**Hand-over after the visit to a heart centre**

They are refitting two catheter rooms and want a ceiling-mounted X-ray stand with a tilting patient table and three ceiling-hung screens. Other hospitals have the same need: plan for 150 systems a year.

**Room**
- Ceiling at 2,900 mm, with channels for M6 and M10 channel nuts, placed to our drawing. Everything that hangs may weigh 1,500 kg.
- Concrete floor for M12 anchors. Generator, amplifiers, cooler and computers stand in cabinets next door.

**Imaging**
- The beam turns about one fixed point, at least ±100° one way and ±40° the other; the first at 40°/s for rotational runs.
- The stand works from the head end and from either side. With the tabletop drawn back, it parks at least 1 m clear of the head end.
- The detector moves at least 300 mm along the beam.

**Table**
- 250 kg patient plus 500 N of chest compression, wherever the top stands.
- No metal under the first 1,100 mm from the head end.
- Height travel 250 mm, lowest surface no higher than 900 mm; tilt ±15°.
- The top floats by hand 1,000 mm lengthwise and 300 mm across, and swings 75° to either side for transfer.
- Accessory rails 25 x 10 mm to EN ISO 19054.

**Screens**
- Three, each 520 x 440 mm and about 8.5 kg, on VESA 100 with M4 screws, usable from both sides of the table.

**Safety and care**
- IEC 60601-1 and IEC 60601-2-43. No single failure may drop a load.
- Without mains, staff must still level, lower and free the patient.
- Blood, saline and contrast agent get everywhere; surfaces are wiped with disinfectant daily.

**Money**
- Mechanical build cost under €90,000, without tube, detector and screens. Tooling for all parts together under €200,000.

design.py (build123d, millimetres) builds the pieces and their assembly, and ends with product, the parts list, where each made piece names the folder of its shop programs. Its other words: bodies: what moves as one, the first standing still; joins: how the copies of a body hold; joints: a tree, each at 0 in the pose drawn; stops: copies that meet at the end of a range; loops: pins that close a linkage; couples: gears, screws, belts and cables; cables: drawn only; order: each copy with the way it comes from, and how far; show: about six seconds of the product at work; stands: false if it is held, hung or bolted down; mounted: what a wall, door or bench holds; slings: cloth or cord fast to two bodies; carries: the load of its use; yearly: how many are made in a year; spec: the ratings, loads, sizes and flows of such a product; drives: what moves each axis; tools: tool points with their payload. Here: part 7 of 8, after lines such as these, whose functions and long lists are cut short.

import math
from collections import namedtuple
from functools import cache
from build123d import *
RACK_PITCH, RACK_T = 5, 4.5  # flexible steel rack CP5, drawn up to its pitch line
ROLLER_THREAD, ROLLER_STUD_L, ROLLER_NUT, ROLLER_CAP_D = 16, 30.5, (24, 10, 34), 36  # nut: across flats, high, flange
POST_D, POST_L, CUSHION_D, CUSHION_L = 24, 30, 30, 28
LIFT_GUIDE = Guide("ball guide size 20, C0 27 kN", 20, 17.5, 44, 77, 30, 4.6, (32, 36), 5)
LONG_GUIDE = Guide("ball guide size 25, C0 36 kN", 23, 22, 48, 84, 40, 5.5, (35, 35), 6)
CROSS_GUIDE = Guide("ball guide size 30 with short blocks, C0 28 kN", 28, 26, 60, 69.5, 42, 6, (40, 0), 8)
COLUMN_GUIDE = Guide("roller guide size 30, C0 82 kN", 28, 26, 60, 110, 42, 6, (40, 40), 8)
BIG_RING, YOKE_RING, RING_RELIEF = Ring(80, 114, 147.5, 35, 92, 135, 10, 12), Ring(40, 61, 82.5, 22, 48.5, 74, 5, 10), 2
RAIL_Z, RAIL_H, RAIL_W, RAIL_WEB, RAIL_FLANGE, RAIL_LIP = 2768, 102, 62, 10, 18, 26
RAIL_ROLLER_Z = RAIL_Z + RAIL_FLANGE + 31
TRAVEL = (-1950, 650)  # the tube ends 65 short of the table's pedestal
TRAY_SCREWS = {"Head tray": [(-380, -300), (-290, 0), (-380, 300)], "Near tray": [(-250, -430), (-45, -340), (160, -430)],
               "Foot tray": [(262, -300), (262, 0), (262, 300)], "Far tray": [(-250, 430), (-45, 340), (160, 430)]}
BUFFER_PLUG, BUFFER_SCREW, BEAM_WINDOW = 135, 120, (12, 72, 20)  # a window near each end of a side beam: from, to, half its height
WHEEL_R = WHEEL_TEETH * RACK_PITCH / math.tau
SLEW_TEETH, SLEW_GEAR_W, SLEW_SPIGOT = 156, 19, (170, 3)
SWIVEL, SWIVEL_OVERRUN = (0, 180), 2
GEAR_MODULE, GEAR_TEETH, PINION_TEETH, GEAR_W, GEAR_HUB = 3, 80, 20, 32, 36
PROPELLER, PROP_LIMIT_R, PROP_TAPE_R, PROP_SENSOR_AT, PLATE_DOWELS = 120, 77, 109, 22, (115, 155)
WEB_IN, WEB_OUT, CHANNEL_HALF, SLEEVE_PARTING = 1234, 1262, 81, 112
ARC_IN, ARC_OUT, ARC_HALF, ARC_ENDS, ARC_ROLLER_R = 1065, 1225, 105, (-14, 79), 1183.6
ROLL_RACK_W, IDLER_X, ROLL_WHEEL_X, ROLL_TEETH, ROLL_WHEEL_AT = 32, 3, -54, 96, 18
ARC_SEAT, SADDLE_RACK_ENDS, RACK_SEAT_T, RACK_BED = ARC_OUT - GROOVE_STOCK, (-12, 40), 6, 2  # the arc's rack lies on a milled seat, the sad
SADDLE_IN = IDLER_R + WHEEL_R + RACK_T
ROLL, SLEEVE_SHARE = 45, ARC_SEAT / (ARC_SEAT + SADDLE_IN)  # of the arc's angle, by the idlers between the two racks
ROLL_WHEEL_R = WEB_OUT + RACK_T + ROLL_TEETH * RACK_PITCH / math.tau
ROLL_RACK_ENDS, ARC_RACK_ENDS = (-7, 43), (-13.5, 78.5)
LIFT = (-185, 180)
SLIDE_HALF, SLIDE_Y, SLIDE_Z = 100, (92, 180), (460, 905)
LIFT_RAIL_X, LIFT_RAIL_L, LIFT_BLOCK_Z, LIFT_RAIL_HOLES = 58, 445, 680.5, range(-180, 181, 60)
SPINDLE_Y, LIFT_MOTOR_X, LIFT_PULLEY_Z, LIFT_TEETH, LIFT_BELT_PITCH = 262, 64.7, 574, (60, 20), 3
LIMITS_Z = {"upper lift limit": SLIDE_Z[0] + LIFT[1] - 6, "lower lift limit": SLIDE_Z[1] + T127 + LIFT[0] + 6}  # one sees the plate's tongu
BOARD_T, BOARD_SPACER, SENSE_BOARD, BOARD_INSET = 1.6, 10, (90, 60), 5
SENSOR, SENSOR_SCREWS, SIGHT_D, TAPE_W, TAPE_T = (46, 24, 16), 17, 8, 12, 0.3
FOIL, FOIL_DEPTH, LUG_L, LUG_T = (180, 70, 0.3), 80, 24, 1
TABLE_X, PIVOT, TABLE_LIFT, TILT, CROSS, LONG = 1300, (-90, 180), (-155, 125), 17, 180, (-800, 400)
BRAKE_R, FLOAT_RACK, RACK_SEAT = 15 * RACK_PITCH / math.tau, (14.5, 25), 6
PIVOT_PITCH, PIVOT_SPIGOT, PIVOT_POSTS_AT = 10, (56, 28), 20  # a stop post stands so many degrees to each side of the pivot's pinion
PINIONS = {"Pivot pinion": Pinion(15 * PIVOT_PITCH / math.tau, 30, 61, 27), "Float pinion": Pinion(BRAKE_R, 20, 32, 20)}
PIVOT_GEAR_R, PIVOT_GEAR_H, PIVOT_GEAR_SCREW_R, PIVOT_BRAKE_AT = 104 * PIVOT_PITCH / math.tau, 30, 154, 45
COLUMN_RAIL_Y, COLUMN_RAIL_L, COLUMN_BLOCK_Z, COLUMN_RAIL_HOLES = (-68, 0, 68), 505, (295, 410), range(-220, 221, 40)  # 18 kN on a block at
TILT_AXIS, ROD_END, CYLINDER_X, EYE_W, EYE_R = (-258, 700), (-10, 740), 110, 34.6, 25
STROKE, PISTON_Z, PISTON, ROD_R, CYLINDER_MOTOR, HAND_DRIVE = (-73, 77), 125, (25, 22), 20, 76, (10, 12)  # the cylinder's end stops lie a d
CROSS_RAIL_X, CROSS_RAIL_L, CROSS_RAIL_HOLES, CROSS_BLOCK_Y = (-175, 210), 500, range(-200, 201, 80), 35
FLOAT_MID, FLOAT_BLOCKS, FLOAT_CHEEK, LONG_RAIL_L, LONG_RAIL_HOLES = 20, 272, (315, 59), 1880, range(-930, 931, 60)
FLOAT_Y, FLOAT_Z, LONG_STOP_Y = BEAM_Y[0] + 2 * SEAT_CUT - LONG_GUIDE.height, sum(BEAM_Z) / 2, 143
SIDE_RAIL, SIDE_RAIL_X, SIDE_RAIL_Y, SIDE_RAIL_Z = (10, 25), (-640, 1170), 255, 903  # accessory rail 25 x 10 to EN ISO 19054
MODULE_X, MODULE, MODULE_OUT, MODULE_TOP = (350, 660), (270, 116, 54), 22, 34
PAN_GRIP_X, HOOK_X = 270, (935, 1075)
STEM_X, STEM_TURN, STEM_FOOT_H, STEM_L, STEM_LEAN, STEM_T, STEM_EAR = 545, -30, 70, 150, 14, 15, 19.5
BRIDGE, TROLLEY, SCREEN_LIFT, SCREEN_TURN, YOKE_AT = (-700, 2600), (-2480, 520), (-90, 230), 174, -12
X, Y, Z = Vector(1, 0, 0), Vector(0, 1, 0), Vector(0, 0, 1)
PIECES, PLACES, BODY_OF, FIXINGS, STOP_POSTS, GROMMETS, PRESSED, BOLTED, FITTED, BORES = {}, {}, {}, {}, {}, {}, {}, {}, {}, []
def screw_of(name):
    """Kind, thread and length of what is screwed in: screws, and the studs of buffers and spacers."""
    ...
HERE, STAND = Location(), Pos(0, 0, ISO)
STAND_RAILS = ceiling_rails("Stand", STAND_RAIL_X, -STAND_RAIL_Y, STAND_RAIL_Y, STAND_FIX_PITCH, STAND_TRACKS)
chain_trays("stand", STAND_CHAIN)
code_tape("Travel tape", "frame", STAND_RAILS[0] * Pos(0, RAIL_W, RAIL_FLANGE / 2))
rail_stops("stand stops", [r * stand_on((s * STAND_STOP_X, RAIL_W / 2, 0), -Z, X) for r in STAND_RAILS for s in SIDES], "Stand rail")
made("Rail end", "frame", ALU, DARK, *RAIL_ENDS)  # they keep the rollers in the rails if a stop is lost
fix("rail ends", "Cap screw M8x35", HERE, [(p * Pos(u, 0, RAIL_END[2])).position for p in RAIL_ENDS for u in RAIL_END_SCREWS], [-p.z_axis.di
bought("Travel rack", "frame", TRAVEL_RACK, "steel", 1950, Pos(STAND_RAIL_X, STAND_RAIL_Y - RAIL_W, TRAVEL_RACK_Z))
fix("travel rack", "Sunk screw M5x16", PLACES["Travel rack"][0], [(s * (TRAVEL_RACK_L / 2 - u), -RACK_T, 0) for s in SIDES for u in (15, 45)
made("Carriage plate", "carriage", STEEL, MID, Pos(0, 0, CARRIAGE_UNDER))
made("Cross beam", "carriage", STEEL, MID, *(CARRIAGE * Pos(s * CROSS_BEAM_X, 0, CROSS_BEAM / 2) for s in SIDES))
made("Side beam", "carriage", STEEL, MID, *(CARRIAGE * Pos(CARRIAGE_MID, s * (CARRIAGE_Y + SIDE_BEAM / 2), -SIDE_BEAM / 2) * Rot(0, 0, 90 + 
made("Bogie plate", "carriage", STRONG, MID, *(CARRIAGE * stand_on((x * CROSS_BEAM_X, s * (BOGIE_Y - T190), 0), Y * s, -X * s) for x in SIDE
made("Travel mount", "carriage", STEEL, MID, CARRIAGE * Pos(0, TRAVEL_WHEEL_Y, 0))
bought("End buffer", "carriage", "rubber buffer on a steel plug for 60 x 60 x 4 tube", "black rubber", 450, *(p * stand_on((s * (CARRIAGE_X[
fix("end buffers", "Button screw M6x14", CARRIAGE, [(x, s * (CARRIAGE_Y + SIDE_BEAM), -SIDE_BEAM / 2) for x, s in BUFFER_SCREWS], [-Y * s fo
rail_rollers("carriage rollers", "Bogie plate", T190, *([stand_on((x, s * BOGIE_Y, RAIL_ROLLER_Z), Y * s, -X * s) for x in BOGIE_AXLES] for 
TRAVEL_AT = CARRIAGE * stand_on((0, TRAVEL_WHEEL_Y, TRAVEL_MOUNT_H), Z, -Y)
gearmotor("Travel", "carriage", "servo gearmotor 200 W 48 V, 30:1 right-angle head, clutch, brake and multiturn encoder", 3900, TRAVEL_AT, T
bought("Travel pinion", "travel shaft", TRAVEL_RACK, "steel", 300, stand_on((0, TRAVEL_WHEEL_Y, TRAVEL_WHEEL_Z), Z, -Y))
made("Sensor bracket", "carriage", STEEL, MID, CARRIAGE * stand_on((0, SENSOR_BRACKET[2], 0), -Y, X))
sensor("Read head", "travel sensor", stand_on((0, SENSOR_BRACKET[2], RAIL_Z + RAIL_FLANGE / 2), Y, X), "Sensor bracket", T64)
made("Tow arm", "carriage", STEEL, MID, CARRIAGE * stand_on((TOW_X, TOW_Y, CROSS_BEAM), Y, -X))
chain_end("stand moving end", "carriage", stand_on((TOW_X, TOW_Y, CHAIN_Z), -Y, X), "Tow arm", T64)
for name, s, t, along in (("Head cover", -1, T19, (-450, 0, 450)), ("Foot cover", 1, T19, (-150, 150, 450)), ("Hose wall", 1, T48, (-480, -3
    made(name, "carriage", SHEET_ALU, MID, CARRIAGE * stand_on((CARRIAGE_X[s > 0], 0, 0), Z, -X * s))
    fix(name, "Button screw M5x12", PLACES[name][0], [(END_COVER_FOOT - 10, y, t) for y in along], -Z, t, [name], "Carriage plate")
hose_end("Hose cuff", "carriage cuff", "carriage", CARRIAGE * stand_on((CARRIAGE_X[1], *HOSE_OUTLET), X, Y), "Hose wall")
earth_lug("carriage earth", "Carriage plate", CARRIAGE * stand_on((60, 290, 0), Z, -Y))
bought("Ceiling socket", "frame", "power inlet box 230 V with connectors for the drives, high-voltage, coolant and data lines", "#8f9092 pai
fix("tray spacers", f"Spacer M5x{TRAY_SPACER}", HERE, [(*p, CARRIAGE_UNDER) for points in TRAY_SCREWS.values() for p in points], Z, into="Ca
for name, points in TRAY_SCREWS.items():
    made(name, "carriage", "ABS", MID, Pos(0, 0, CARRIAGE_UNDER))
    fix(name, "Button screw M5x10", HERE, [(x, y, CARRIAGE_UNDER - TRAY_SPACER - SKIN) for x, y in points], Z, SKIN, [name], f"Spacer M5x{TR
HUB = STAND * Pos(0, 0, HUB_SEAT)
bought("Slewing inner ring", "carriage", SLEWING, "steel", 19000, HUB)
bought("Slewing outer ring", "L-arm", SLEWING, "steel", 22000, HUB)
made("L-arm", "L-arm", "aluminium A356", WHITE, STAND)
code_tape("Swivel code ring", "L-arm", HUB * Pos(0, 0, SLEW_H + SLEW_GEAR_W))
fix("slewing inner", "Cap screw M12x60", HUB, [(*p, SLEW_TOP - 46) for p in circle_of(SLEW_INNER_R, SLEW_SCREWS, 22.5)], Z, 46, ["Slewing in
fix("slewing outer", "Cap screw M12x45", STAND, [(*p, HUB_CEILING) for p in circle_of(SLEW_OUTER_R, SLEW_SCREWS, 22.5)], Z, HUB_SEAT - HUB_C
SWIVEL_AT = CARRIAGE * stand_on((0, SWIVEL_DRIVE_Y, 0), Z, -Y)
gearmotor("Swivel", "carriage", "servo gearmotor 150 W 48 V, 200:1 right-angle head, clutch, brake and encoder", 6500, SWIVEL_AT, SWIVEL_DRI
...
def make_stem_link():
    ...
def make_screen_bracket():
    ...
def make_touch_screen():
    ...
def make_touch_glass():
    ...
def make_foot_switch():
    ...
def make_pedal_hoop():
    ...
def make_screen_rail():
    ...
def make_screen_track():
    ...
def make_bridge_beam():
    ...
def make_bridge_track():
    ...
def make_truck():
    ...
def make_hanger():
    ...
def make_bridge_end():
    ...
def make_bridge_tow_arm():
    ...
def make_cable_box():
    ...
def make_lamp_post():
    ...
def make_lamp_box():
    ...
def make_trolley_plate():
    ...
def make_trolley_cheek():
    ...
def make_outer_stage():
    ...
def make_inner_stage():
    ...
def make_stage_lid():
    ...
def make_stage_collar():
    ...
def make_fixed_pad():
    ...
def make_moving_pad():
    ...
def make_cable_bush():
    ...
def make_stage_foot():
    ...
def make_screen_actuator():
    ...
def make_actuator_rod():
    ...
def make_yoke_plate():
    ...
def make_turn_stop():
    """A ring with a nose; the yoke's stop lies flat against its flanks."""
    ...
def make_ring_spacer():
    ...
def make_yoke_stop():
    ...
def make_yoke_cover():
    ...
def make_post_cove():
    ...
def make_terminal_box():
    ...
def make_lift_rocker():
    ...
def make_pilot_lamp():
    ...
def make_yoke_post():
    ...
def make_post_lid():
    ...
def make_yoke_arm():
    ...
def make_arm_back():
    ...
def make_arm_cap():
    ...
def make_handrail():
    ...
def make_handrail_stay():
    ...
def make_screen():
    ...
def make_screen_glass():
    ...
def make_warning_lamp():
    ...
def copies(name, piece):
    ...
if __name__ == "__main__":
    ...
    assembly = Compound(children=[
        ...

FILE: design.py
        *copies("Arc rack", make_curved_rack("Arc rack", ARC_SEAT, ARC_RACK_ENDS, IDLER_X)),  # Arc rack
        *copies("Inner strip", make_inner_strip()),  # Inner strip
        *copies("Contact mat", make_contact_mat()),  # Contact mat
        *copies("Tube cheek", make_tube_cheek()),  # Tube cheek
        *copies("Port plate", make_port_plate()),  # Port plate
        *copies("X-ray tube", make_x_ray_tube()),  # X-ray tube
        *copies("Collimator", make_collimator()),  # Collimator
        *copies("Trim weight", make_trim_weight()),  # Trim weight
        *copies("Top weight", make_top_weight()),  # Top weight
        *copies("Near tube shell", make_near_tube_shell()),  # Near tube shell
        *copies("Far tube shell", make_far_tube_shell()),  # Far tube shell
        *copies("Side panel", make_side_panel()),  # Side panel
        *copies("Tube hood", make_tube_hood()),  # Tube hood
        *copies("Tube nose", make_tube_nose()),  # Tube nose
        *copies("Nose top", make_nose_top()),  # Nose top
        *copies("Nose plate", make_nose_plate()),  # Nose plate
        *copies("Lift frame", make_lift_frame()),  # Lift frame
        *copies("Detector slide", make_detector_slide()),  # Detector slide
        *copies("Detector rail", make_guide_rail("Detector rail", LIFT_GUIDE, LIFT_RAIL_L)),  # Detector rail
        *copies("Detector block", make_guide_block("Detector block", LIFT_GUIDE)),  # Detector block
        *copies("Slide lid", make_slide_lid()),  # Slide lid
        *copies("Lift foot", make_lift_foot()),  # Lift foot
        *copies("Spindle bearing", make_spindle_bearing()),  # Spindle bearing
        *copies("Spindle brake", make_spindle_brake()),  # Spindle brake
        *copies("Brake disc", make_brake_disc()),  # Brake disc
        *copies("Lift spindle", make_lift_spindle()),  # Lift spindle
        *copies("Lift nut", make_lift_nut()),  # Lift nut
        *copies("Lift motor", make_lift_motor()),  # Lift motor
        *copies("Lift shaft", make_lift_shaft()),  # Lift shaft
        *copies("Spindle pulley", make_belt_wheel(LIFT_TEETH[0], LIFT_BELT_PITCH, 11, 12)),  # Spindle pulley
        *copies("Motor pulley", make_belt_wheel(LIFT_TEETH[1], LIFT_BELT_PITCH, 11, 8)),  # Motor pulley
        *copies("Lift belt", make_belt_loop(*LIFT_TEETH, LIFT_BELT_PITCH, LIFT_MOTOR_X, 9, 1.5)),  # Lift belt
        *copies("Belt cover", make_belt_cover()),  # Belt cover
        *copies("Lift handle", make_lift_handle()),  # Lift handle
        *copies("Loop elbow", make_loop_elbow()),  # Loop elbow
        *copies("Front cover", make_front_cover()),  # Front cover
        *copies("Head cap", make_head_cap()),  # Head cap
        *copies("Detector plate", make_detector_plate()),  # Detector plate
        *copies("Slide cove", make_slide_cove()),  # Slide cove
        *copies("Detector lid", make_detector_lid()),  # Detector lid
        *copies("Detector panel", make_detector_panel()),  # Detector panel
        *copies("Scatter grid", make_scatter_grid()),  # Scatter grid
        *copies("Detector cover", make_detector_cover()),  # Detector cover
        *copies("Sensing foil", make_sensing_foil()),  # Sensing foil
        *copies("Proximity board", make_proximity_board()),  # Proximity board
        *copies("Floor plate", make_floor_plate()),  # Floor plate
        *copies("Floor socket", make_floor_socket()),  # Floor socket
        *copies("Pivot gear", make_pivot_gear()),  # Pivot gear
        *copies("Base plate", make_base_plate()),  # Base plate
        *copies("Holding brake", make_holding_brake("Holding brake", "Float pinion")),  # Holding brake
        *copies("Pivot brake", make_holding_brake("Pivot brake", "Pivot pinion", PIVOT_SPIGOT)),  # Pivot brake
        *copies("Pivot pinion", make_brake_pinion("Pivot pinion")),  # Pivot pinion
        *copies("Near plinth", make_near_plinth()),  # Near plinth
        *copies("Far plinth", make_far_plinth()),  # Far plinth
        *copies("Plinth door", make_plinth_door()),  # Plinth door
        *copies("Way liner", make_way_liner()),  # Way liner
        *copies("Grommet 40", make_grommet(40)),  # Grommet 40
        *copies("Column", make_column()),  # Column
        *copies("Column face", make_column_face()),  # Column face
        *copies("Column cap", make_column_cap()),  # Column cap
        *copies("Column rail", make_guide_rail("Column rail", COLUMN_GUIDE, COLUMN_RAIL_L)),  # Column rail
        *copies("Jack gearmotor", make_jack_gearmotor()),  # Jack gearmotor
        *copies("Jack spindle", make_jack_spindle()),  # Jack spindle
        *copies("Brake board", make_brake_board()),  # Brake board
        *copies("Front plate", make_front_plate()),  # Front plate
        *copies("Column block", make_guide_block("Column block", COLUMN_GUIDE)),  # Column block
        *copies("Lift cheek", make_lift_cheek()),  # Lift cheek
        *copies("Nut plate", make_nut_plate()),  # Nut plate
        *copies("Jack nut", make_jack_nut()),  # Jack nut
        *copies("Clevis lug", make_clevis_lug()),  # Clevis lug
        *copies("Tilt cylinder", make_tilt_cylinder()),  # Tilt cylinder
        *copies("Tilt rod", make_tilt_rod()),  # Tilt rod
        *copies("Deck", make_deck()),  # Deck
        *copies("Near shell", make_near_shell()),  # Near shell
        *copies("Far shell", make_far_shell()),  # Far shell
        *copies("Contact edge", make_contact_edge()),  # Contact edge
        *copies("Shell bracket", make_shell_bracket()),  # Shell bracket
        *copies("Shell rim", make_shell_rim()),  # Shell rim
        *copies("Bellows", make_bellows()),  # Bellows
        *copies("Tilt plate", make_tilt_plate()),  # Tilt plate
        *copies("Level switch", make_sensor("Level switch")),  # Level switch
        *copies("Tilt lug", make_tilt_lug()),  # Tilt lug
        *copies("Tilt rib", make_tilt_rib()),  # Tilt rib
        *copies("Tilt web", make_tilt_web()),  # Tilt web
        *copies("Clevis rib", make_clevis_rib()),  # Clevis rib
        *copies("Tilt bush", make_tilt_bush()),  # Tilt bush
        *copies("Tilt shim", make_tilt_shim()),  # Tilt shim
        *copies("Tilt pin", make_tilt_pin()),  # Tilt pin
        *copies("Clevis screw", make_clevis_screw()),  # Clevis screw
        *copies("Lock nut M16", make_lock_nut(16)),  # Lock nut M16
        *copies("Tilt cover", make_tilt_cover()),  # Tilt cover
        *copies("Far tilt cover", make_far_tilt_cover()),  # Far tilt cover
        *copies("Tilt tray", make_tilt_tray()),  # Tilt tray
        *copies("Cross rail", make_guide_rail("Cross rail", CROSS_GUIDE, CROSS_RAIL_L)),  # Cross rail
        *copies("Float pinion", make_brake_pinion("Float pinion")),  # Float pinion
        *copies("Cross plate", make_cross_plate()),  # Cross plate
        *copies("Cross block", make_guide_block("Cross block", CROSS_GUIDE)),  # Cross block
        *copies("Cross rack", make_float_rack("Cross rack", 2 * CROSS)),  # Cross rack
        *copies("Cross stop", make_cross_stop()),  # Cross stop
        *copies("Boat cover", make_boat_cover()),  # Boat cover
        *copies("Float cheek", make_float_cheek()),  # Float cheek
        *copies("Tabletop", make_tabletop()),  # Tabletop
        *copies("Long rack", make_float_rack("Long rack", LONG[1] - LONG[0])),  # Long rack
        *copies("Float beam", make_float_beam()),  # Float beam
        *copies("Long rail", make_guide_rail("Long rail", LONG_GUIDE, LONG_RAIL_L)),  # Long rail
        *copies("Long block", make_guide_block("Long block", LONG_GUIDE)),  # Long block
        *copies("Beam end", make_beam_end()),  # Beam end
        *copies("Accessory rail", make_accessory_rail()),  # Accessory rail
        *copies("Rail post", make_rail_post()),  # Rail post
        *copies("Rail clamp", make_rail_clamp()),  # Rail clamp
        *copies("Module case", make_module_case()),  # Module case
        *copies("Module lid", make_module_lid()),  # Module lid
        *copies("Insert M4x8", make_insert(4, 8)),  # Insert M4x8
        *copies("Module board", make_module_board()),  # Module board
        *copies("Insert M3x6", make_insert(3, 6)),  # Insert M3x6
        *copies("Joystick", make_joystick()),  # Joystick
        *copies("Guard bar", make_guard_bar()),  # Guard bar
        *copies("Guard hoop", make_guard_hoop()),  # Guard hoop
        *copies("Stop button", make_stop_button()),  # Stop button
        *copies("Pan grip", make_pan_grip()),  # Pan grip
        *copies("Grip button", make_grip_button()),  # Grip button
        *copies("Cable hook", make_cable_hook()),  # Cable hook
        *copies("Stem foot", make_stem_foot()),  # Stem foot
        *copies("Stem link", make_stem_link()),  # Stem link
        *copies("Screen bracket", make_screen_bracket()),  # Screen bracket
        *copies("Lock nut M8", make_lock_nut(8)),  # Lock nut M8
        *copies("Touch screen", make_touch_screen()),  # Touch screen
        *copies("Touch glass", make_touch_glass()),  # Touch glass
        *copies("Foot switch", make_foot_switch()),  # Foot switch
        *copies("Pedal hoop", make_pedal_hoop()),  # Pedal hoop
        *copies("Screen rail", make_screen_rail()),  # Screen rail
        *copies("Screen track", make_screen_track()),  # Screen track
        *copies("Bridge beam", make_bridge_beam()),  # Bridge beam
        *copies("Bridge track", make_bridge_track()),  # Bridge track
        *copies("Truck", make_truck()),  # Truck
        *copies("Hanger", make_hanger()),  # Hanger
        *copies("Bridge end", make_bridge_end()),  # Bridge end
        *copies("Bridge tow arm", make_bridge_tow_arm()),  # Bridge tow arm
        *copies("Cable box", make_cable_box()),  # Cable box
        *copies("Lamp post", make_lamp_post()),  # Lamp post
        *copies("Lamp box", make_lamp_box()),  # Lamp box
        *copies("Warning lamp", make_warning_lamp()),  # Warning lamp
        *copies("Trolley plate", make_trolley_plate()),  # Trolley plate
        *copies("Trolley cheek", make_trolley_cheek()),  # Trolley cheek
        *copies("Outer stage", make_outer_stage()),  # Outer stage
        *copies("Stage lid", make_stage_lid()),  # Stage lid
        *copies("Stage collar", make_stage_collar()),  # Stage collar
        *copies("Fixed pad", make_fixed_pad()),  # Fixed pad
        *copies("Insert M4x5", make_insert(4, 5)),  # Insert M4x5
        *copies("Inner stage", make_inner_stage()),  # Inner stage
        *copies("Moving pad", make_moving_pad()),  # Moving pad
        *copies("Stage foot", make_stage_foot()),  # Stage foot
        *copies("Cable bush", make_cable_bush()),  # Cable bush
        *copies("Screen actuator", make_screen_actuator()),  # Screen actuator
        *copies("Actuator rod", make_actuator_rod()),  # Actuator rod
        *copies("Turn stop", make_turn_stop()),  # Turn stop
        *copies("Ring spacer", make_ring_spacer()),  # Ring spacer
        *copies("Yoke inner ring", make_ring("Yoke inner ring", YOKE_RING, True)),  # Yoke inner ring
        *copies("Yoke outer ring", make_ring("Yoke outer ring", YOKE_RING, False)),  # Yoke outer ring
        *copies("Yoke plate", make_yoke_plate()),  # Yoke plate
        *copies("Yoke stop", make_yoke_stop()),  # Yoke stop
        *copies("Yoke cover", make_yoke_cover()),  # Yoke cover
        *copies("Yoke post", make_yoke_post()),  # Yoke post
        *copies("Post cove", make_post_cove()),  # Post cove
        *copies("Terminal box", make_terminal_box()),  # Terminal box
        *copies("Lift rocker", make_lift_rocker()),  # Lift rocker
        *copies("Pilot lamp", make_pilot_lamp()),  # Pilot lamp
        *copies("Post lid", make_post_lid()),  # Post lid
        *copies("Yoke arm", make_yoke_arm()),  # Yoke arm
        *copies("Arm back", make_arm_back()),  # Arm back
        *copies("Arm cap", make_arm_cap()),  # Arm cap
        *copies("Handrail", make_handrail()),  # Handrail
        *copies("Handrail stay", make_handrail_stay()),  # Handrail stay
        *copies("Screen", make_screen()),  # Screen
        *copies("Screen glass", make_screen_glass()),  # Screen glass
        *copies("Arc roller", make_roller("Arc roller")),  # Arc roller
        *copies("Floating roller", make_roller("Floating roller")),  # Floating roller
        *copies("Friction pad", make_buffer("Friction pad")),  # Friction pad
        *copies("Large buffer", make_buffer("Large buffer")),  # Large buffer
        *copies("Rail roller", make_roller("Rail roller")),  # Rail roller
        *copies("Roller nut", make_roller_nut()),  # Roller nut
        *copies("Screen roller", make_roller("Screen roller")),  # Screen roller
        *copies("Small buffer", make_buffer("Small buffer")),  # Small buffer
        *copies("Swivel buffer", make_buffer("Swivel buffer")),  # Swivel buffer
        *copies("Button screw M4x6", make_screw("Button screw M4x6")),  # Button screw M4x6
        *copies("Button screw M4x10", make_screw("Button screw M4x10")),  # Button screw M4x10
        *copies("Button screw M4x12", make_screw("Button screw M4x12")),  # Button screw M4x12
        *copies("Button screw M4x18", make_screw("Button screw M4x18")),  # Button screw M4x18
        *copies("Button screw M5x8", make_screw("Button screw M5x8")),  # Button screw M5x8
        *copies("Button screw M5x10", make_screw("Button screw M5x10")),  # Button screw M5x10
        *copies("Button screw M5x12", make_screw("Button screw M5x12")),  # Button screw M5x12
        *copies("Button screw M5x16", make_screw("Button screw M5x16")),  # Button screw M5x16
        *copies("Button screw M6x12", make_screw("Button screw M6x12")),  # Button screw M6x12
        *copies("Button screw M6x14", make_screw("Button screw M6x14")),  # Button screw M6x14
        *copies("Cap screw M3x6", make_screw("Cap screw M3x6")),  # Cap screw M3x6
        *copies("Cap screw M4x12", make_screw("Cap screw M4x12")),  # Cap screw M4x12
        *copies("Cap screw M4x25", make_screw("Cap screw M4x25")),  # Cap screw M4x25
        *copies("Cap screw M5x14", make_screw("Cap screw M5x14")),  # Cap screw M5x14
        *copies("Cap screw M5x16", make_screw("Cap screw M5x16")),  # Cap screw M5x16
        *copies("Cap screw M5x18", make_screw("Cap screw M5x18")),  # Cap screw M5x18
        *copies("Cap screw M5x20", make_screw("Cap screw M5x20")),  # Cap screw M5x20
        *copies("Cap screw M5x25", make_screw("Cap screw M5x25")),  # Cap screw M5x25
        *copies("Cap screw M5x30", make_screw("Cap screw M5x30")),  # Cap screw M5x30
        *copies("Cap screw M5x35", make_screw("Cap screw M5x35")),  # Cap screw M5x35
        *copies("Cap screw M5x45", make_screw("Cap screw M5x45")),  # Cap screw M5x45
        *copies("Cap screw M5x70", make_screw("Cap screw M5x70")),  # Cap screw M5x70
        *copies("Cap screw M6x10", make_screw("Cap screw M6x10")),  # Cap screw M6x10
        *copies("Cap screw M6x16", make_screw("Cap screw M6x16")),  # Cap screw M6x16
        *copies("Cap screw M6x20", make_screw("Cap screw M6x20")),  # Cap screw M6x20
        *copies("Cap screw M6x25", make_screw("Cap screw M6x25")),  # Cap screw M6x25
        *copies("Cap screw M8x20", make_screw("Cap screw M8x20")),  # Cap screw M8x20
        *copies("Cap screw M8x25", make_screw("Cap screw M8x25")),  # Cap screw M8x25
        *copies("Cap screw M8x30", make_screw("Cap screw M8x30")),  # Cap screw M8x30
        *copies("Cap screw M8x35", make_screw("Cap screw M8x35")),  # Cap screw M8x35
        *copies("Cap screw M8x40", make_screw("Cap screw M8x40")),  # Cap screw M8x40
        *copies("Cap screw M8x45", make_screw("Cap screw M8x45")),  # Cap screw M8x45
        *copies("Cap screw M8x55", make_screw("Cap screw M8x55")),  # Cap screw M8x55
        *copies("Cap screw M8x60", make_screw("Cap screw M8x60")),  # Cap screw M8x60
        *copies("Cap screw M8x75", make_screw("Cap screw M8x75")),  # Cap screw M8x75
        *copies("Cap screw M10x30", make_screw("Cap screw M10x30")),  # Cap screw M10x30
        *copies("Cap screw M10x40", make_screw("Cap screw M10x40")),  # Cap screw M10x40
        *copies("Cap screw M10x50", make_screw("Cap screw M10x50")),  # Cap screw M10x50
        *copies("Cap screw M10x80", make_screw("Cap screw M10x80")),  # Cap screw M10x80
        *copies("Cap screw M10x120", make_screw("Cap screw M10x120")),  # Cap screw M10x120
        *copies("Cap screw M12x35", make_screw("Cap screw M12x35")),  # Cap screw M12x35
        *copies("Cap screw M12x45", make_screw("Cap screw M12x45")),  # Cap screw M12x45
        *copies("Cap screw M12x60", make_screw("Cap screw M12x60")),  # Cap screw M12x60
        *copies("Cap screw M12x70", make_screw("Cap screw M12x70")),  # Cap screw M12x70
        *copies("Cap screw M12x140", make_screw("Cap screw M12x140")),  # Cap screw M12x140
        *copies("Cap screw M12x150", make_screw("Cap screw M12x150")),  # Cap screw M12x150
        *copies("Ceiling screw M6x20", make_screw("Ceiling screw M6x20")),  # Ceiling screw M6x20
        *copies("Ceiling screw M10x60", make_screw("Ceiling screw M10x60")),  # Ceiling screw M10x60
        *copies("Dowel pin 10x30", make_dowel_pin("Dowel pin 10x30")),  # Dowel pin 10x30
        *copies("Dowel pin 10x80", make_dowel_pin("Dowel pin 10x80")),  # Dowel pin 10x80
        *copies("Dowel pin 16x26", make_dowel_pin("Dowel pin 16x26")),  # Dowel pin 16x26
        *copies("Spacer M3x10", make_spacer("Spacer M3x10")),  # Spacer M3x10
        *copies("Spacer M4x40", make_spacer("Spacer M4x40")),  # Spacer M4x40
        *copies("Spacer M4x50", make_spacer("Spacer M4x50")),  # Spacer M4x50
        *copies("Spacer M5x28", make_spacer("Spacer M5x28")),  # Spacer M5x28
        *copies("Spacer M5x60", make_spacer("Spacer M5x60")),  # Spacer M5x60
        *copies("Spacer M5x65", make_spacer("Spacer M5x65")),  # Spacer M5x65
        *copies("Spacer M6x80", make_spacer("Spacer M6x80")),  # Spacer M6x80
        *copies("Sunk screw M4x10", make_screw("Sunk screw M4x10")),  # Sunk screw M4x10
        *copies("Sunk screw M4x16", make_screw("Sunk screw M4x16")),  # Sunk screw M4x16
        *copies("Sunk screw M5x12", make_screw("Sunk screw M5x12")),  # Sunk screw M5x12
        *copies("Sunk screw M5x16", make_screw("Sunk screw M5x16")),  # Sunk screw M5x16
        *copies("Sunk screw M5x25", make_screw("Sunk screw M5x25")),  # Sunk screw M5x25
        *copies("Sunk screw M5x70", make_screw("Sunk screw M5x70")),  # Sunk screw M5x70
        *copies("Sunk screw M6x25", make_screw("Sunk screw M6x25")),  # Sunk screw M6x25
        *copies("Sunk screw M6x35", make_screw("Sunk screw M6x35")),  # Sunk screw M6x35
        *copies("Sunk screw M8x25", make_screw("Sunk screw M8x25")),  # Sunk screw M8x25
        *copies("Sunk screw M8x30", make_screw("Sunk screw M8x30")),  # Sunk screw M8x30
        *copies("Sunk screw M8x35", make_screw("Sunk screw M8x35")),  # Sunk screw M8x35
        *copies("Sunk screw M8x40", make_screw("Sunk screw M8x40")),  # Sunk screw M8x40
        *copies("Sunk screw M10x30", make_screw("Sunk screw M10x30")),  # Sunk screw M10x30
        *copies("Sunk screw M10x40", make_screw("Sunk screw M10x40")),  # Sunk screw M10x40
        *copies("Sunk screw M10x55", make_screw("Sunk screw M10x55")),  # Sunk screw M10x55
        *copies("Sunk screw M12x35", make_screw("Sunk screw M12x35")),  # Sunk screw M12x35
        *copies("Sunk screw M12x50", make_screw("Sunk screw M12x50")),  # Sunk screw M12x50
        *copies("Tapping screw 4.2x9.5", make_screw("Tapping screw 4.2x9.5")),  # Tapping screw 4.2x9.5
        *copies("Thumb screw M6x12", make_screw("Thumb screw M6x12")),  # Thumb screw M6x12
    ])


# ================================================================ how it moves, holds together and goes together
def every(*names):
    """Copies by their piece's name, by their own, or by the key of a set of screws, pins or rollers."""
    sets = {**{key: f.copies for key, f in FIXINGS.items()}, **{key: [pin[0] for pin in pins] for key, pins in (PRESSED | BOLTED).items()}}
    return [c for n in names for c in ([f"{n}-{k + 1}" for k in range(len(PLACES[n]))] if n in PLACES else sets.get(n, [n]))]


def joined(how, first, *others):
    return [[copy, first, how] for copy in every(*others)]


def paired(how, names, others):
    return [[a, b, how] for a, b in zip(every(names), every(others))]


def put(way, travel, *names):
    return [{"put": every(*names), "from": list(Vector(way).normalized()), "travel": travel}]


def led(moves, *names):
    return [{"put": every(*names), "path": [list(Vector(m)) for m in moves]}]


def own_way(name, travel, way=Z):
    """Each copy of a piece along its own axis."""
    return [step for k, p in enumerate(PLACES[name]) for step in put((Rot(*p.orientation) * Pos(way)).position, travel, f"{name}-{k + 1}")]


def wound(*names):
    return [{"put": [copy], "in_place": "wound"} for copy in every(*names)]


def poured(*names):
    return [{"put": [copy], "in_place": "poured"} for copy in every(*names)]


def screwed(*keys, clear=2):
    """Sets of screws, a step for each direction; they start so far clear of their holes."""
    steps = []
    for fixing in (FIXINGS[k] for k in keys):
        ways = {}
        for copy, place in zip(fixing.copies, fixing.places):
            ways.setdefault(tuple(round(v, 5) + 0 for v in place.z_axis.direction), []).append(copy)
        steps += [{"put": names, "from": list(way), "travel": screw_of(fixing.screw).length + clear + (fixing.seat[1] if fixing.seat else 0)} for way, names in ways.items()]
    return steps


def posted(*keys):
    """Stop posts with their screws and cushions."""
    steps = []
    for key in keys:
        (posts, cushions), up = STOP_POSTS[key], -FIXINGS[key].places[0].z_axis.direction
        steps += [*put(up, 10, *posts), *screwed(key), *(put(up, CUSHION_L + 2, *cushions) if cushions else [])]
    return steps


def lined(*keys):
    """The grommets of cable ways."""
    return [step for copy, _, out in (GROMMETS[k] for k in keys) for step in put(out, 10, copy)]


def pressed(*keys):
    """Dowel pins, each along its own axis."""
    return [step for key in keys for copy, place, _, deep in PRESSED[key] for step in put(place.z_axis.direction, deep + 2, copy)]


def nutted(*keys):
    """Rollers, each along its own axis, and their nuts from behind."""
    return [step for key in keys for copy, nut, place in BOLTED[key] for step in (*put(place.z_axis.direction, ROLLER_STUD_L + 2, copy), *put(-place.z_axis.direction, 18, nut))]


def stopped(*keys):
    """The roll's stops: each takes its buffer, and is screwed into its groove."""
    steps = []
    for key in keys:
        out, blocks = ROLL_STOPS[key]
        buffers = FIXINGS[f"{key} buffers"]
        for stop, buffer, place in zip(blocks[::-1], buffers.copies, buffers.places):
            steps += [*group(stop.lower(), first(stop), put(place.z_axis.direction, 12, buffer)), *put(out, 40, f"@{stop.lower()}")]
        steps += screwed(key)
    return steps


def fitted(*keys):
    """Earth lugs, sensors and chain brackets with their screws."""
    return [step for key in keys for step in (*put(FITTED[key][1].z_axis.direction, 10, FITTED[key][0]), *screwed(key))]


def melted_in(*keys):
    """The heat-set inserts for sets of screws."""
    return [step for k in keys for copy, place in zip(FIXINGS[k].inserts, FIXINGS[k].places) for step in put(place.z_axis.direction, 15, copy)]


def first(*names):
    return [{"put": every(*names)}]

def group(name, *steps):
    return [{"group": name, "steps": [s for run in steps for s in run]}]


def joint(name, kind, on, moves, at, axis, span=None, **more):
    return {"name": name, "type": kind, "on": on, "moves": moves, "at": list(Vector(at)), "axis": list(axis), **({"range": list(span)} if span else {}), **more}


def geared(follows, drive, ratio, *between):
    return {"follows": follows, "drive": drive, "ratio": ratio, "between": list(between), "unit": True}


def drive(name, by, rated, peak, speed):
    return {"joint": name, "by": every(*by), "rated": rated, "peak": peak, "speed": speed, "brake": True}

def place_of(name, k=0):
    return PLACES[name][k].position


def on(body, frame, *points):
    return [(body, (frame * Pos(Vector(p))).position) for p in points]


def cable(d, finish, *runs):
    """A cable through points, leaving its ends straight and running smoothly between them."""
    bodies, at = zip(*(point for run in runs for point in run))
    legs = [(b - a).normalized() for a, b in zip(at, at[1:])]
    ways = [legs[0], *((a + b).normalized() for a, b in zip(legs, legs[1:])), legs[-1]]
    return {"d": d, "finish": finish, "through": [[body, list(p), list(way)] for body, p, way in zip(bodies, at, ways)]}


def plug(body, place, drive, back=14):
    """The last two points of a cable that enters a gearmotor's socket."""
    mid = drive.high / 2 + 1 + 3 * (drive.high > 60) * bool(drive.flange)
    return on(body, place, *((drive.long - back, drive.motor / 2 + out, mid) for out in (24, 10)))


def probe(key):
    """The last two points of a sensor's lead."""
    copy, place = FITTED[key]
    return on(BODY_OF[copy], place, (0, 0, SENSOR[2] + 12), (0, 0, SENSOR[2] - 3))


def earthed(key):
    copy, place = FITTED[key]
    return on(BODY_OF[copy], place, (LUG_L + 16, 0, 3), (LUG_L, 0, 3))


def socket(board, at, k=0):
    """The last two points of a lead that is plugged into a board."""
    return on(BODY_OF[f"{board}-{k + 1}"], PLACES[board][k], (*at, BOARD_T + 14), (*at, BOARD_T + 4))


ISOCENTRE, ROLL_OUT = STAND.position, at_arc(0, 1, ROLL_WHEEL_AT)
STAND_JOINTS = [
    joint("travel", "slide", "frame", "carriage", (0, 0, RAIL_ROLLER_Z), X, TRAVEL),
    joint("travel motor", "hinge", "carriage", "travel shaft", TRAVEL_AT.position, Z),
    joint("swivel", "hinge", "carriage", "L-arm", HUB.position, Z, SWIVEL),
    joint("swivel motor", "hinge", "carriage", "swivel shaft", SWIVEL_AT.position, Z),
    joint("propeller", "hinge", "L-arm", "saddle", PROP.position, Y, (-PROPELLER, PROPELLER)),
    joint("propeller motor", "hinge", "L-arm", "propeller shaft", PROP_AT.position, Y),
    joint("sleeve", "hinge", "saddle", "sleeve", ISOCENTRE, X, (-ROLL * SLEEVE_SHARE, ROLL * SLEEVE_SHARE)),
    joint("roll motor", "hinge", "saddle", "roll shaft", ROLL_AT.position, X),
    joint("roll idler", "hinge", "sleeve", "idler", IDLER_PLACES[0].position, X),
    joint("second roll idler", "hinge", "sleeve", "second idler", IDLER_PLACES[1].position, X),
    joint("roll", "hinge", "saddle", "arc", ISOCENTRE, X, (-ROLL, ROLL)),  # the sum of both stages; the arc itself runs in the sleeve
    joint("detector lift", "slide", "arc", "detector", ISOCENTRE + (0, SLIDE_Y[1], LIFT_BLOCK_Z), Z, LIFT),
    joint("lift spindle", "hinge", "arc", "spindle", SPINDLE.position, Z),
    joint("lift motor", "hinge", "arc", "lift shaft", place_of("Lift motor"), Z),
]
STAND_COUPLES = [
    geared("travel motor", "travel", math.degrees(1 / WHEEL_R), "Travel pinion-1", "Travel rack-1"),
    {"follows": "swivel motor", "drive": "swivel", "ratio": -SLEW_TEETH / PINION_TEETH, "between": ["Swivel pinion-1", "Slewing outer ring-1"]},
    {"follows": "propeller motor", "drive": "propeller", "ratio": -GEAR_TEETH / PINION_TEETH, "between": ["Propeller pinion-1", "Propeller gear-1"]},
    geared("roll idler", "roll", -SLEEVE_SHARE * SADDLE_IN / WHEEL_R, "Idler-1", "Arc rack-1"),
    geared("second roll idler", "roll", -SLEEVE_SHARE * SADDLE_IN / WHEEL_R, "Idler-2", "Arc rack-1"),
    geared("sleeve", "roll idler", -WHEEL_R / SADDLE_IN, "Idler stud-1", "Idler-1"),  # the idler rolls on the saddle's rack, and its stud takes the sleeve along
    geared("roll motor", "sleeve", -WEB_OUT / (ROLL_WHEEL_R - WEB_OUT - RACK_T), "Roll pinion-1", "Roll rack-1"),
    geared("lift spindle", "detector lift", -360 / 5, "Lift spindle-1", "Lift nut-1"),
    {"follows": "lift motor", "drive": "lift spindle", "between": ["Motor pulley-1", "Spindle pulley-1"], "belt": "Lift belt-1"},
]
STAND_STOPS = [
    {"joint": "travel", "at": TRAVEL[0], "between": ["End buffer-1", "Rail stop-1"]},
    {"joint": "travel", "at": TRAVEL[1], "between": ["End buffer-2", "Rail stop-2"]},
    {"joint": "detector lift", "at": LIFT[0], "between": ["Slide lid-1", "Lift frame-1"]},
    {"joint": "detector lift", "at": LIFT[1], "between": ["Detector plate-1", *every("lift buffer")]},
]
STAND_DRIVES = [
    drive("travel", ("Travel gearmotor", "Travel shaft"), 600, 1500, 150),
    drive("swivel", ("Swivel gearmotor", "Swivel shaft"), 400, 900, 10),
    drive("propeller", ("Propeller gearmotor", "Propeller shaft"), 1290, 1700, 55),  # 3.2 N m through 120:1 and 4:1 at 84%; 4400 rpm at full speed
    drive("roll", ("Roll gearmotor", "Roll shaft"), 1630, 3200, 18),  # 1.9 N m through 125:1 and 8.04:1 at 85%; 3015 rpm at full speed
    drive("detector lift", ("Lift motor", "Lift shaft"), 800, 2000, 80),
]
STAND_JOINS = [
    *([f"Stand track-{k + 1}", f"Stand rail-{k // 3 + 1}", "glue"] for k in range(6)), *joined("glue", "Stand rail-2", "Travel rack"),
    *(j for tape, on_it in (("Travel tape", "Stand rail"), ("Swivel code ring", "Slewing outer ring"), ("Propeller code ring", "Propeller gear"), ("Roll tape", "Near sleeve")) for j in joined("glue", f"{on_it}-1", tape)),
    *joined("weld", "Carriage plate-1", "Cross beam", "Side beam", "Bogie plate", "Travel mount", "Sensor bracket"), *joined("weld", "Cross beam-2", "Tow arm"),
    *([f"Bogie plate-{k + 1}", f"Cross beam-{k // 2 + 1}", "weld"] for k in range(4)),
    *(j for n in ("Travel", "Swivel", "Propeller", "Roll") for j in joined("glue", f"{n} shaft-1", f"{n} pinion")),  # keys carry the torque; retaining compound holds the wheels on
    *joined("glue", "Lift shaft-1", "Motor pulley"), *joined("glue", "Lift spindle-1", "Spindle pulley"),
    *(j for k in (1, 2) for j in joined("weld", f"Saddle plate-{k}", "Saddle flange", "Saddle tie", "Sensor tie", "Hose duct")),
    *joined("weld", "Saddle plate-2", "Rack seat"), *joined("glue", "Rack bed-1", "Rack seat", "Saddle rack"), *joined("press", "Hose duct-1", "Duct plug"),
    *(j for k, half in ((1, "Near sleeve-1"), (2, "Far sleeve-1")) for j in joined("glue", half, *(f"Sleeve {side} track-{k}" for side in ("inner", "outer", "side")))),
    *joined("glue", "Arc-1", "Arc inner track", "Arc outer track", "Arc side track", "Arc rack"), *joined("glue", "Near sleeve-1", "Roll rack"),
    *joined("glue", "Detector plate-1", "Slide cove"), *joined("glue", "Detector cover-1", *every("Sensing foil")[:4]), *joined("glue", "Tube hood-1", *every("Sensing foil")[4:]),
    *joined("weld", "Arc-1", "Lower arm", "Gusset"), *joined("weld", "Lower arm-1", "Tube cheek"), *joined("glue", "Lower arm-1", "Contact mat"),
    *joined("glue", "Propeller stop-2", "Stop pad"), *joined("press", "Near sleeve-1", *every("Roller cap")[:4]), *joined("press", "Far sleeve-1", *every("Roller cap")[4:]),
]
STAND_ORDER = [
    *first("Rail spacer", "Ceiling socket", "Floor socket", "Chain tray"), *put(-Z, 20, "Rail shim"),
    *screwed("stand trays", "screen trays"), *fitted("stand fixed end", "screen fixed end"),
    *group("near rail", first("Stand rail-1"), put(Z, 20, "Stand track-1"), put(-Z, 20, "Stand track-2"), put(Y, 60, "Stand track-3"), put(Y, 10, "Travel tape")), *put(-Z, 100, "@near rail"),
    *group("far rail", first("Stand rail-2"), put(Z, 20, "Stand track-4"), put(-Z, 20, "Stand track-5"), put(-Y, 60, "Stand track-6"), put(-Y, 30, "Travel rack"), screwed("travel rack")), *put(-Z, 100, "@far rail"),
    *screwed("Stand rails"),
    *group("carriage", first("Carriage plate"), put(Z, 100, "Cross beam"), put(Z, 100, "Side beam"), put(Z, 100, "Bogie plate"), put(Z, 60, "Travel mount", "Sensor bracket", "Tow arm"),
           own_way("End buffer", BUFFER_PLUG + 5), screwed("end buffers"), nutted("carriage rollers"),
           group("travel drive", first("Travel gearmotor", "Travel shaft"), put(-Z, 40, "Travel pinion")), put(Z, 60, "@travel drive"), screwed("Travel gearmotor"),
           group("swivel drive", first("Swivel gearmotor", "Swivel shaft"), put(-Z, 40, "Swivel pinion")), put(Z, 60, "@swivel drive"), screwed("Swivel gearmotor"),
           fitted("travel sensor", "swivel sensor", "carriage earth", "stand moving end"), screwed("tray spacers"), put(-Z, 20, "Swivel stop-1", "Swivel stop-2"), screwed("swivel stops", "swivel buffers"),
           group("slewing ring", first("Slewing inner ring", "Slewing outer ring"), put(Z, 20, "Swivel code ring")), put(-Z, 80, "@slewing ring"), screwed("slewing inner"),
           put(Z, 100, "Head cover", "Foot cover", "Hose wall"), screwed("Head cover", "Foot cover", "Hose wall")),
    *put(X, 2000, "@carriage"), *put(-Z, 60, *every("Rail stop")[:4]), *screwed("stand stops"), *own_way("Rail end", 60), *screwed("rail ends", clear=RAIL_W),
    *put(-Z, 50, *TRAY_SCREWS), *screwed(*TRAY_SCREWS),
    *group("L-arm", first("L-arm"), put(Z, 40, "Hub collar"), screwed("hub collar"), put(Z, 20, "Swivel stop-3"), screwed("hub stop")), *put(-Z, 100, "@L-arm"), *screwed("slewing outer", "cap spacers"),
    *put(-Y, 60, "Big outer ring-1", "Big inner ring-1"), *screwed("propeller outer"), *put(-Y, 40, "Bearing cover"), *screwed("bearing cover"),
    *group("saddle", first("Saddle plate-2"), put(-X, 80, "Rack seat"), put(-X, 130, "Saddle tie", "Sensor tie"), put(-X, 60, "Saddle plate-1"), put(Y, 60, "Saddle flange"), put(Y, 80, "Hose duct"),
           poured("Rack bed"), put(at_arc(0, -1, 14), 60, "Saddle rack"), screwed("saddle rack"), own_way("Duct plug", 20), lined("duct way"), put(Y, 20, "Duct lid"), screwed("duct lid"), fitted("saddle earth", "roll sensor", *ROLL_LIMITS), nutted("saddle rollers"),
           group("roll drive", first("Roll gearmotor", "Roll shaft"), put(-X, 50, "Roll pinion"), put(ROLL_OUT, 20, "Roll mount"), screwed("roll gearmotor")),
           put(ROLL_OUT, 230, "@roll drive"), screwed("roll mount"),
           put(Y + Z, 60, "Saddle cover"), screwed("saddle cover")),
    *put(-Y, 60, "@saddle"), *group("propeller gear", first("Propeller gear"), put(Y, 10, "Propeller code ring"), pressed("Propeller gear dowel"), put(Y, 20, "Propeller stop-1"), screwed("Propeller gear stop")), *put(Y, 260, "@propeller gear"), *screwed("propeller gear"),
    *pressed("drive plate dowels"), *put(Y, 200, "Drive pillar"),
    *group("propeller drive", first("Drive plate"), pressed("Drive plate dowel"), put(-Y, 20, "Propeller stop-2"), screwed("Drive plate stop"), put(-Y, 20, "Stop pad"),
           fitted("propeller sensor", "near propeller limit", "far propeller limit", "arm earth"), put(Y, 70, "Propeller gearmotor", "Propeller shaft"), screwed("Propeller gearmotor"), put(-Y, 50, "Propeller pinion")),
    *put(Y, 220, "@propeller drive"), *screwed("drive plate"),
    *group("near sleeve", first("Near sleeve"), put(X, 150, "Sleeve inner track-1", "Sleeve outer track-1", "Sleeve side track-1"), put(X, 80, "Roll rack", "Roll tape"), screwed("roll rack"),
           nutted("Near sleeve rollers"), stopped("Near sleeve stops"), pressed("sleeve dowels")),
    *put(-X, 160, "@near sleeve"),
    *group("arc", first("Arc"), put(at_arc(0, 1, ARC_ENDS[0] - 90), 60, "Lower arm"), put(at_arc(0, -1, 62), 60, "Gusset"), put(-Y, 60, "Tube cheek"),
           put(-X, 50, "Arc inner track-1", "Arc outer track-1", "Arc side track-1"), put(X, 50, "Arc inner track-2", "Arc outer track-2", "Arc side track-2"), put(at_arc(0, 1, 32), 60, "Arc rack"), screwed("arc rack"),
           put(X, 200, "Inner strip"), screwed("strip on Lower arm", "strip on Arc"), stopped("near arc stop", "far arc stop"), put(MAT_LEAD.z_axis.direction, 40, "Contact mat")),
    *put(X, 300, "@arc"),
    *group("far sleeve", first("Far sleeve"), put(-X, 150, "Sleeve inner track-2", "Sleeve outer track-2", "Sleeve side track-2"),
           *(put(-X, 80, f"Idler stud-{k}", f"Idler-{k}") for k in (1, 2)), screwed("idler studs"), nutted("Far sleeve rollers"), stopped("Far sleeve stops")),
    *put(X, 160, "@far sleeve"), *screwed("sleeve bolts"), *own_way("Roller cap", 12), *put(X, 40, "Hose guide"), *screwed("hose guide"),
    *group("lift", first("Lift frame"), fitted(*LIMITS_Z), screwed("lift buffer"),
           own_way("Lift handle", 40), screwed("lift handles"),
           group("slide", first("Detector slide"), put(Y, 30, "Detector rail"), screwed("Detector rail"), put(Z, 300, "Detector block")), put(-Y, 100, "@slide"), screwed("Detector block"),
           put(Z, 200, "Slide lid"), screwed("slide lid"),
           group("lift drive", first("Lift foot"), put(Z, 50, "Spindle bearing", "Lift spindle"), put(Z, 480, "Spindle brake", "Brake disc"), screwed("spindle bearing"), put(Z, 50, "Lift motor", "Lift shaft"), screwed("lift motor"),
                 put(-Z, 30, "Spindle pulley", "Motor pulley"), wound("Lift belt"), put(-Z, 30, "Belt cover"), screwed("belt cover")),
           put(-Z, 560, "@lift drive"), screwed("lift foot"), put(Z, 260, "Lift nut"), screwed("lift nut")),
    *put(-Y, 300, "@lift"), *screwed("lift frame"), *lined("slide way"), *put(X, 20, "Loop elbow"), *screwed("loop elbow"),
    *group("detector", first("Detector panel"), screwed("panel spacers")),
    *put(-Z, 40, "Detector plate"), *screwed("detector plate", "proximity board spacers"), *put(-Y, 40, "Slide cove"), *put(-Z, 40, "Detector lid"), *screwed("detector lid"), *put(-Z, 20, "Proximity board-1"), *screwed("proximity board"),
    *put(-Z, 100, "@detector"), *screwed("detector panel"), *put(-Z, 20, "Scatter grid"),
    *group("detector cover", first("Detector cover"), put(Z, 120, *every("Sensing foil")[:4])), *put(-Z, 160, "@detector cover"), *screwed("detector cover"),
    *put(-Y, 120, "Front cover"), *screwed("front cover"), *put(Z - Y * 0.3, 200, "Head cap"), *screwed("head cap"),
    *group("tube", first("Port plate"), fitted("arc earth"), lined("collimator way"), put(-Z, 40, "X-ray tube"), screwed("tube"), put(Z, 40, "Collimator"), screwed("collimator"), put(-Z, 40, "Trim weight"), put(Z, 40, "Top weight"), screwed("weights"),
           screwed("tube board spacers"), put(Z, 20, "Proximity board-2"), screwed("tube board")),
    *put(-Y, 620, "@tube"), *screwed("port plate"),
    *put(-X, 140, "Near tube shell"), *put(X, 140, "Far tube shell"), *put(-X, 20, "Side panel-1"), *put(X, 20, "Side panel-2"), *screwed("Near tube shell", "Far tube shell"),
    *group("tube hood", first("Tube hood"), put(-Z, 150, *every("Sensing foil")[4:])), *put(Z, 290, "@tube hood"), *screwed("tube hood"), *put(-Y, 170, "Tube nose", "Nose top"), *put(-Y, 20, "Nose plate"), *screwed("Tube nose", "Nose top"),
    *own_way("Release grip", 20), *screwed("release grips"), *own_way("Release button", 25), *own_way("Hose elbow", 20), *own_way("Hose cuff", 20), *screwed("carriage cuff", "arm elbow", "arm cuff", "near duct elbow", "far duct elbow", "arc elbow"),
    *screwed("back spacers"), *put(Y, 200, "Back cover"), *screwed("back cover"),
    *screwed("hatch spacers"), *put(Z, 40, "Top hatch"), *screwed("top hatch"), *put(-Z, 60, "Hub cap"), *screwed("hub cap"),
]

AWAY = {"travel": TRAVEL[0]}  # the stand is parked before table or screens are swung about
SCREENS_UP = {"screen lift": SCREEN_LIFT[1]}
TILT_AT = TABLE.position + (TILT_AXIS[0], 0, TILT_AXIS[1])
TABLE_JOINTS = [
    joint("table pivot", "hinge", "frame", "table base", TURNTABLE.position, Z, PIVOT, after={**AWAY, "table lift": TABLE_LIFT[0], **SCREENS_UP}, holds_by=["Pivot brake-1", "Pivot pinion-1"]),
    joint("table lift", "slide", "table base", "table lift", place_of("Column block"), Z, TABLE_LIFT, after=SCREENS_UP),
    joint("jack spindle", "hinge", "table base", "jack spindle", JACK.position, Z),
    joint("table tilt", "hinge", "table lift", "tilt frame", TILT_AT, Y, (-TILT, TILT), after={**AWAY, **SCREENS_UP}),
    joint("cylinder swing", "hinge", "table lift", "tilt cylinder", CYLINDER.position, Y, (-12, 12)),
    joint("cylinder stroke", "slide", "tilt cylinder", "tilt rod", CYLINDER.position, CYLINDER.z_axis.direction, STROKE),
    joint("cross float", "slide", "tilt frame", "cross slide", CROSS_RAILS[0].position, Y, (-CROSS, CROSS), after=SCREENS_UP, holds_by=["Holding brake-1", "Float pinion-1"]),
    joint("long float", "slide", "cross slide", "tabletop", (TABLE_X, 0, FLOAT_Z), X, LONG, after=SCREENS_UP, holds_by=["Holding brake-2", "Float pinion-2"]),
    joint("foot switch", "slide", "frame", "foot switch", FOOT_SWITCH.position, -Y, (0, 900), loose=True),  # it only lies on the floor, and is pushed where it is wanted
    joint("pivot brake", "hinge", "table base", "pivot brake", place_of("Pivot brake"), Z),
    *(joint(name, "hinge", BODY_OF[f"Holding brake-{k + 1}"], name, place_of("Holding brake", k), Z) for k, name in enumerate(("cross brake", "long brake"))),
]
TABLE_COUPLES = [
    geared("jack spindle", "table lift", -360 / 5, "Jack spindle-1", "Jack nut-1"),
    geared("pivot brake", "table pivot", PIVOT_GEAR_R / PINIONS["Pivot pinion"].r, "Pivot pinion-1", "Pivot gear-1"),
    geared("cross brake", "cross float", math.degrees(1 / BRAKE_R), "Float pinion-1", "Cross rack-1"),
    geared("long brake", "long float", -math.degrees(1 / BRAKE_R), "Float pinion-2", "Long rack-1"),
]
TABLE_STOPS = [
    *({"joint": "table pivot", "at": at, "between": [post, stop]} for at, post, stop in zip(PIVOT, STOP_POSTS["pivot stop pins"][0], STOP_POSTS["pivot stops"][1])),
    {"joint": "table lift", "at": TABLE_LIFT[0], "between": ["Front plate-1", *every("table lift buffer")]},
    {"joint": "table lift", "at": TABLE_LIFT[1], "between": ["Column block-2", "Column cap-1"]},
    *({"joint": "cylinder stroke", "at": at, "between": ["Tilt rod-1", "Tilt cylinder-1"]} for at in STROKE),
    *({"joint": "cross float", "at": at, "between": [stop, *STOP_POSTS["cross stop pin"][1]]} for at, stop in zip((CROSS, -CROSS), every("Cross stop"))),
    *({"joint": "long float", "at": at, "between": [stop, "Float cheek-1"]} for at, stop in zip(LONG[::-1], every("long stops")[::2])),
]
TABLE_DRIVES = [
    drive("table lift", ("Jack gearmotor", "Jack spindle"), 8000, 16000, 13),
    drive("table tilt", ("Tilt cylinder", "Tilt rod"), 6000, 9000, 2.5),
]
TABLE_JOINS = [
    *joined("weld", "Column-1", "Base plate", "Column face"), *joined("weld", "Base plate-1", "Column face"), *joined("glue", "Base plate-1", "Way liner"),
    *(j for k in (1, 2) for j in joined("weld", f"Lift cheek-{k}", "Front plate", "Nut plate", "Deck")), *joined("weld", "Nut plate-1", "Front plate", "Clevis lug"),
    *paired("press", "Tilt bush", "Lift cheek"), *joined("glue", "Near shell-1", "Shell bracket-1", "Contact edge-1"), *joined("glue", "Far shell-1", "Shell bracket-2", "Contact edge-2"),
    *joined("glue", "Bellows-1", "Shell rim", "Tilt tray"),  # self-adhesive hook-and-loop tape
    *joined("weld", "Tilt plate-1", "Tilt rib", "Tilt lug", "Tilt web", "Clevis rib"), *(j for k in (1, 2) for j in joined("weld", f"Tilt web-{k}", "Tilt rib", "Clevis rib")),
    *joined("weld", "Cross plate-1", "Float cheek", "Cross stop"),
    *([f"Joystick-{k + 1}", f"Module lid-{k // 3 + 1}", "snap"] for k in range(6)),
    *([f"Guard hoop-{k + 1}", f"Guard bar-{k // 2 + 1}", "weld"] for k in range(4)),
    *joined("snap", "Module case-2", "Stop button-1"), *joined("snap", "Pan grip-1", "Grip button"),
]


def bolted(key):
    out, washer, nut = STEM_NUTS[key]
    return [*screwed(key), *put(out, 12, washer), *put(out, 12, nut)]


def slid_on(x, name):
    """A clamp, with what it carries, slides on from the rail's foot end."""
    return [*put(X, SIDE_RAIL_X[1] - x + MODULE[0], name), *screwed(f"clamp {x}")]


def module(k):
    hoops, sticks = (f"Guard hoop-{2 * k - j}" for j in (0, 1)), (f"Joystick-{3 * k - j}" for j in range(3))
    return [*first(f"Rail clamp-{k}"), *put(-Y, 30, f"Module case-{k}"), *melted_in(f"module lid {k}", f"module board {k} spacers"), *screwed(f"module {k}", f"module board {k} spacers"), *put(Z, 50, f"Module board-{k}"), *screwed(f"module board {k}"),
            *put(Z, 20, f"Module lid-{k}"), *screwed(f"module lid {k}"), *put(Z, 30, *sticks), *lined(f"module way {k}"),
            *group(f"guard {k}", first(f"Guard bar-{k}"), put(-Y, 70, *hoops)), *put(-Y, 70, f"@guard {k}"), *screwed(f"guard {k}")]


TABLE_ORDER = [
    *group("table base", first("Base plate"), put(Z, 30, "Column"), put(X, 30, "Column face"), put(-Z, 50, "Big outer ring-2", "Big inner ring-2"), screwed("pivot inner", "table lift buffer"), posted("pivot stop pins"), put(Z, 40, "Way liner"), fitted("base earth")),
    *group("floor plate", first("Floor plate"), put(Z, 20, "Pivot gear"), screwed("pivot gear"), posted("pivot stops")), *put(Z, 50, "@floor plate"),
    *put(Z, 60, "@table base"), *screwed("pivot outer"), *put(Z, 70, "Pivot brake", "Pivot pinion"), *screwed("pivot brake", "brake board spacers"), *put(Z, 20, "Brake board"), *screwed("brake board"),
    *put(X, 20, "Column rail"), *screwed("Column rail"),
    *put(Z, 30, "Jack gearmotor", "Jack spindle", "Jack nut"), *screwed("Jack gearmotor"),
    *group("lift carriage", first("Front plate"), put(X, 40, "Nut plate"), put(-Y, 30, "Lift cheek-1"), put(Y, 30, "Lift cheek-2"), put(Z, 30, "Clevis lug"),
           put(Z, 260, "Deck"), own_way("Tilt bush", 30), screwed("rim spacers"), lined("nut way"), fitted("lift earth"), put(-X, 10, "Column block"),
           *(put(X, 42, *(copy for k, copy in enumerate(FIXINGS["Column block"].copies) if k // 4 % 2 == row)) for row in (0, 1))),
    *put(Z, 360, "@lift carriage"), *screwed("jack nut"), *put(Z, 30, "Column cap"), *screwed("column cap"),
    *put(-Y, 260, "Near plinth"), *put(Y, 260, "Far plinth"), *put(-X, 30, "Plinth door"), *screwed("Near plinth", "Far plinth", "Plinth door"),
    *put(CYLINDER.z_axis.direction, 80, "Tilt cylinder", "Tilt rod"), *put(-Y, 190, "Clevis screw-1"), *put(Y, 30, "Lock nut M16-1"),
    *group("near shell", first("Near shell"), put(Y, 20, "Shell bracket-1"), put(-Z, 30, "Contact edge-1")), *put(-Y, 290, "@near shell"),
    *group("far shell", first("Far shell"), put(-Y, 20, "Shell bracket-2"), put(-Z, 30, "Contact edge-2"), lined("pedal port")), *put(Y, 290, "@far shell"), *screwed("shell brackets"),
    *put(Z, 260, "Shell rim"), *screwed("shell rim"), *put(Z, 260, "Bellows"), *put(Z, 80, "Tilt tray"),
    *group("tilt frame", first("Tilt plate"), put(-Z, 30, "Tilt web"), put(-Z, 50, "Clevis rib"), put(-Z, 50, "Tilt rib"), put(-Z, 30, "Tilt lug"), screwed("tray posts"), posted("cross stop pin"), lined("tilt way"), fitted("tilt earth", "level switch")),
    *put(Z, 130, "@tilt frame"), *put(-Z, 45, "Tilt shim"), *own_way("Tilt pin", 44), *screwed("tilt pins"), *led([Y * -172, Z * 14, Y * -120], "Clevis screw-2"), *led([Y * 165, Z * 14, Y * 100], "Lock nut M16-2"), *screwed("tilt tray"),
    *put(Z, 90, *TILT_COVERS), *screwed("tilt cover", "far tilt cover"), *put(Z, 60, "Holding brake-1", "Float pinion-1"), *screwed("cross brake"),
    *put(Z, 20, "Cross rail"), *screwed("Cross rail"), *put(-Y, 290, "Cross block-1", "Cross block-3"), *put(Y, 290, "Cross block-2", "Cross block-4"),
    *group("cross slide", first("Cross plate"), put(Z, 20, "Float cheek"), put(-Z, 20, "Cross stop"), put(-Z, 20, "Cross rack"), screwed("Cross rack", "boat posts"),
           put(-Y, 10, "Long block-1", "Long block-2"), put(Y, 10, "Long block-3", "Long block-4"), screwed("Long block"), fitted("cross earth"),
           put(Z, 60, "Holding brake-2", "Float pinion-2"), screwed("long brake"), lined("cross way"),
           put(-Z, 70, "Boat cover"), screwed("boat cover")),
    *put(Z, 50, "@cross slide"), *screwed("Cross block"),
    *group("tabletop", first("Float beam"), own_way("Long rail", 10), screwed("Long rail"), put(Z, 30, "Tabletop"), put(-Z, 20, "Long rack"), screwed("Long rack", "tabletop"),
           own_way("Rail post", 10), put(-Y, 20, "Accessory rail-1"), put(Y, 20, "Accessory rail-2"),
           screwed("accessory rails")),
    *put(-X, 1700, "@tabletop"),
    *(step for k, ((_, e, _), buffer) in enumerate(zip(BEAM_ENDS, every("long stops")), 1) for step in (*group(f"beam end {k}", first(f"Beam end-{k}"), put(-X * e, 14, buffer)), *put(-Z, 70, f"@beam end {k}"))),
    *screwed("beam ends"), *fitted("near beam earth", "far beam earth"),
    *slid_on(PAN_GRIP_X, "Rail clamp-3"), *put(-Y, 30, "Pan grip"), *screwed("pan grip"), *put(Z, 30, "Grip button"),
    *group("module 1", module(1)), *slid_on(MODULE_X[0], "@module 1"), *group("module 2", module(2), put(X, 30, "Stop button-1")), *slid_on(MODULE_X[1], "@module 2"),
    *(step for k, x in enumerate((*HOOK_X, STEM_X), 4) for step in slid_on(x, f"Rail clamp-{k}")),
    *put(-Y, 20, "Cable hook"), *screwed(*(f"hook {x}" for x in HOOK_X)),
    *put(Y, 20, "Stem foot"), *screwed("stem foot"), *put(Z, 40, "Stem link"), *bolted("stem"),
    *group("touch screen", first("Touch screen", "Touch glass"), put(TOUCH_BACK.y_axis.direction, 20, "Screen bracket"), screwed("touch screen")), *put(Z, 60, "@touch screen"), *bolted("knuckle"),
    *put(Z, 20, "Foot switch"), *put(Z, 90, "Pedal hoop"), *screwed("pedal hoop"),
]

LOWERED = {**AWAY, "table lift": TABLE_LIFT[0]}
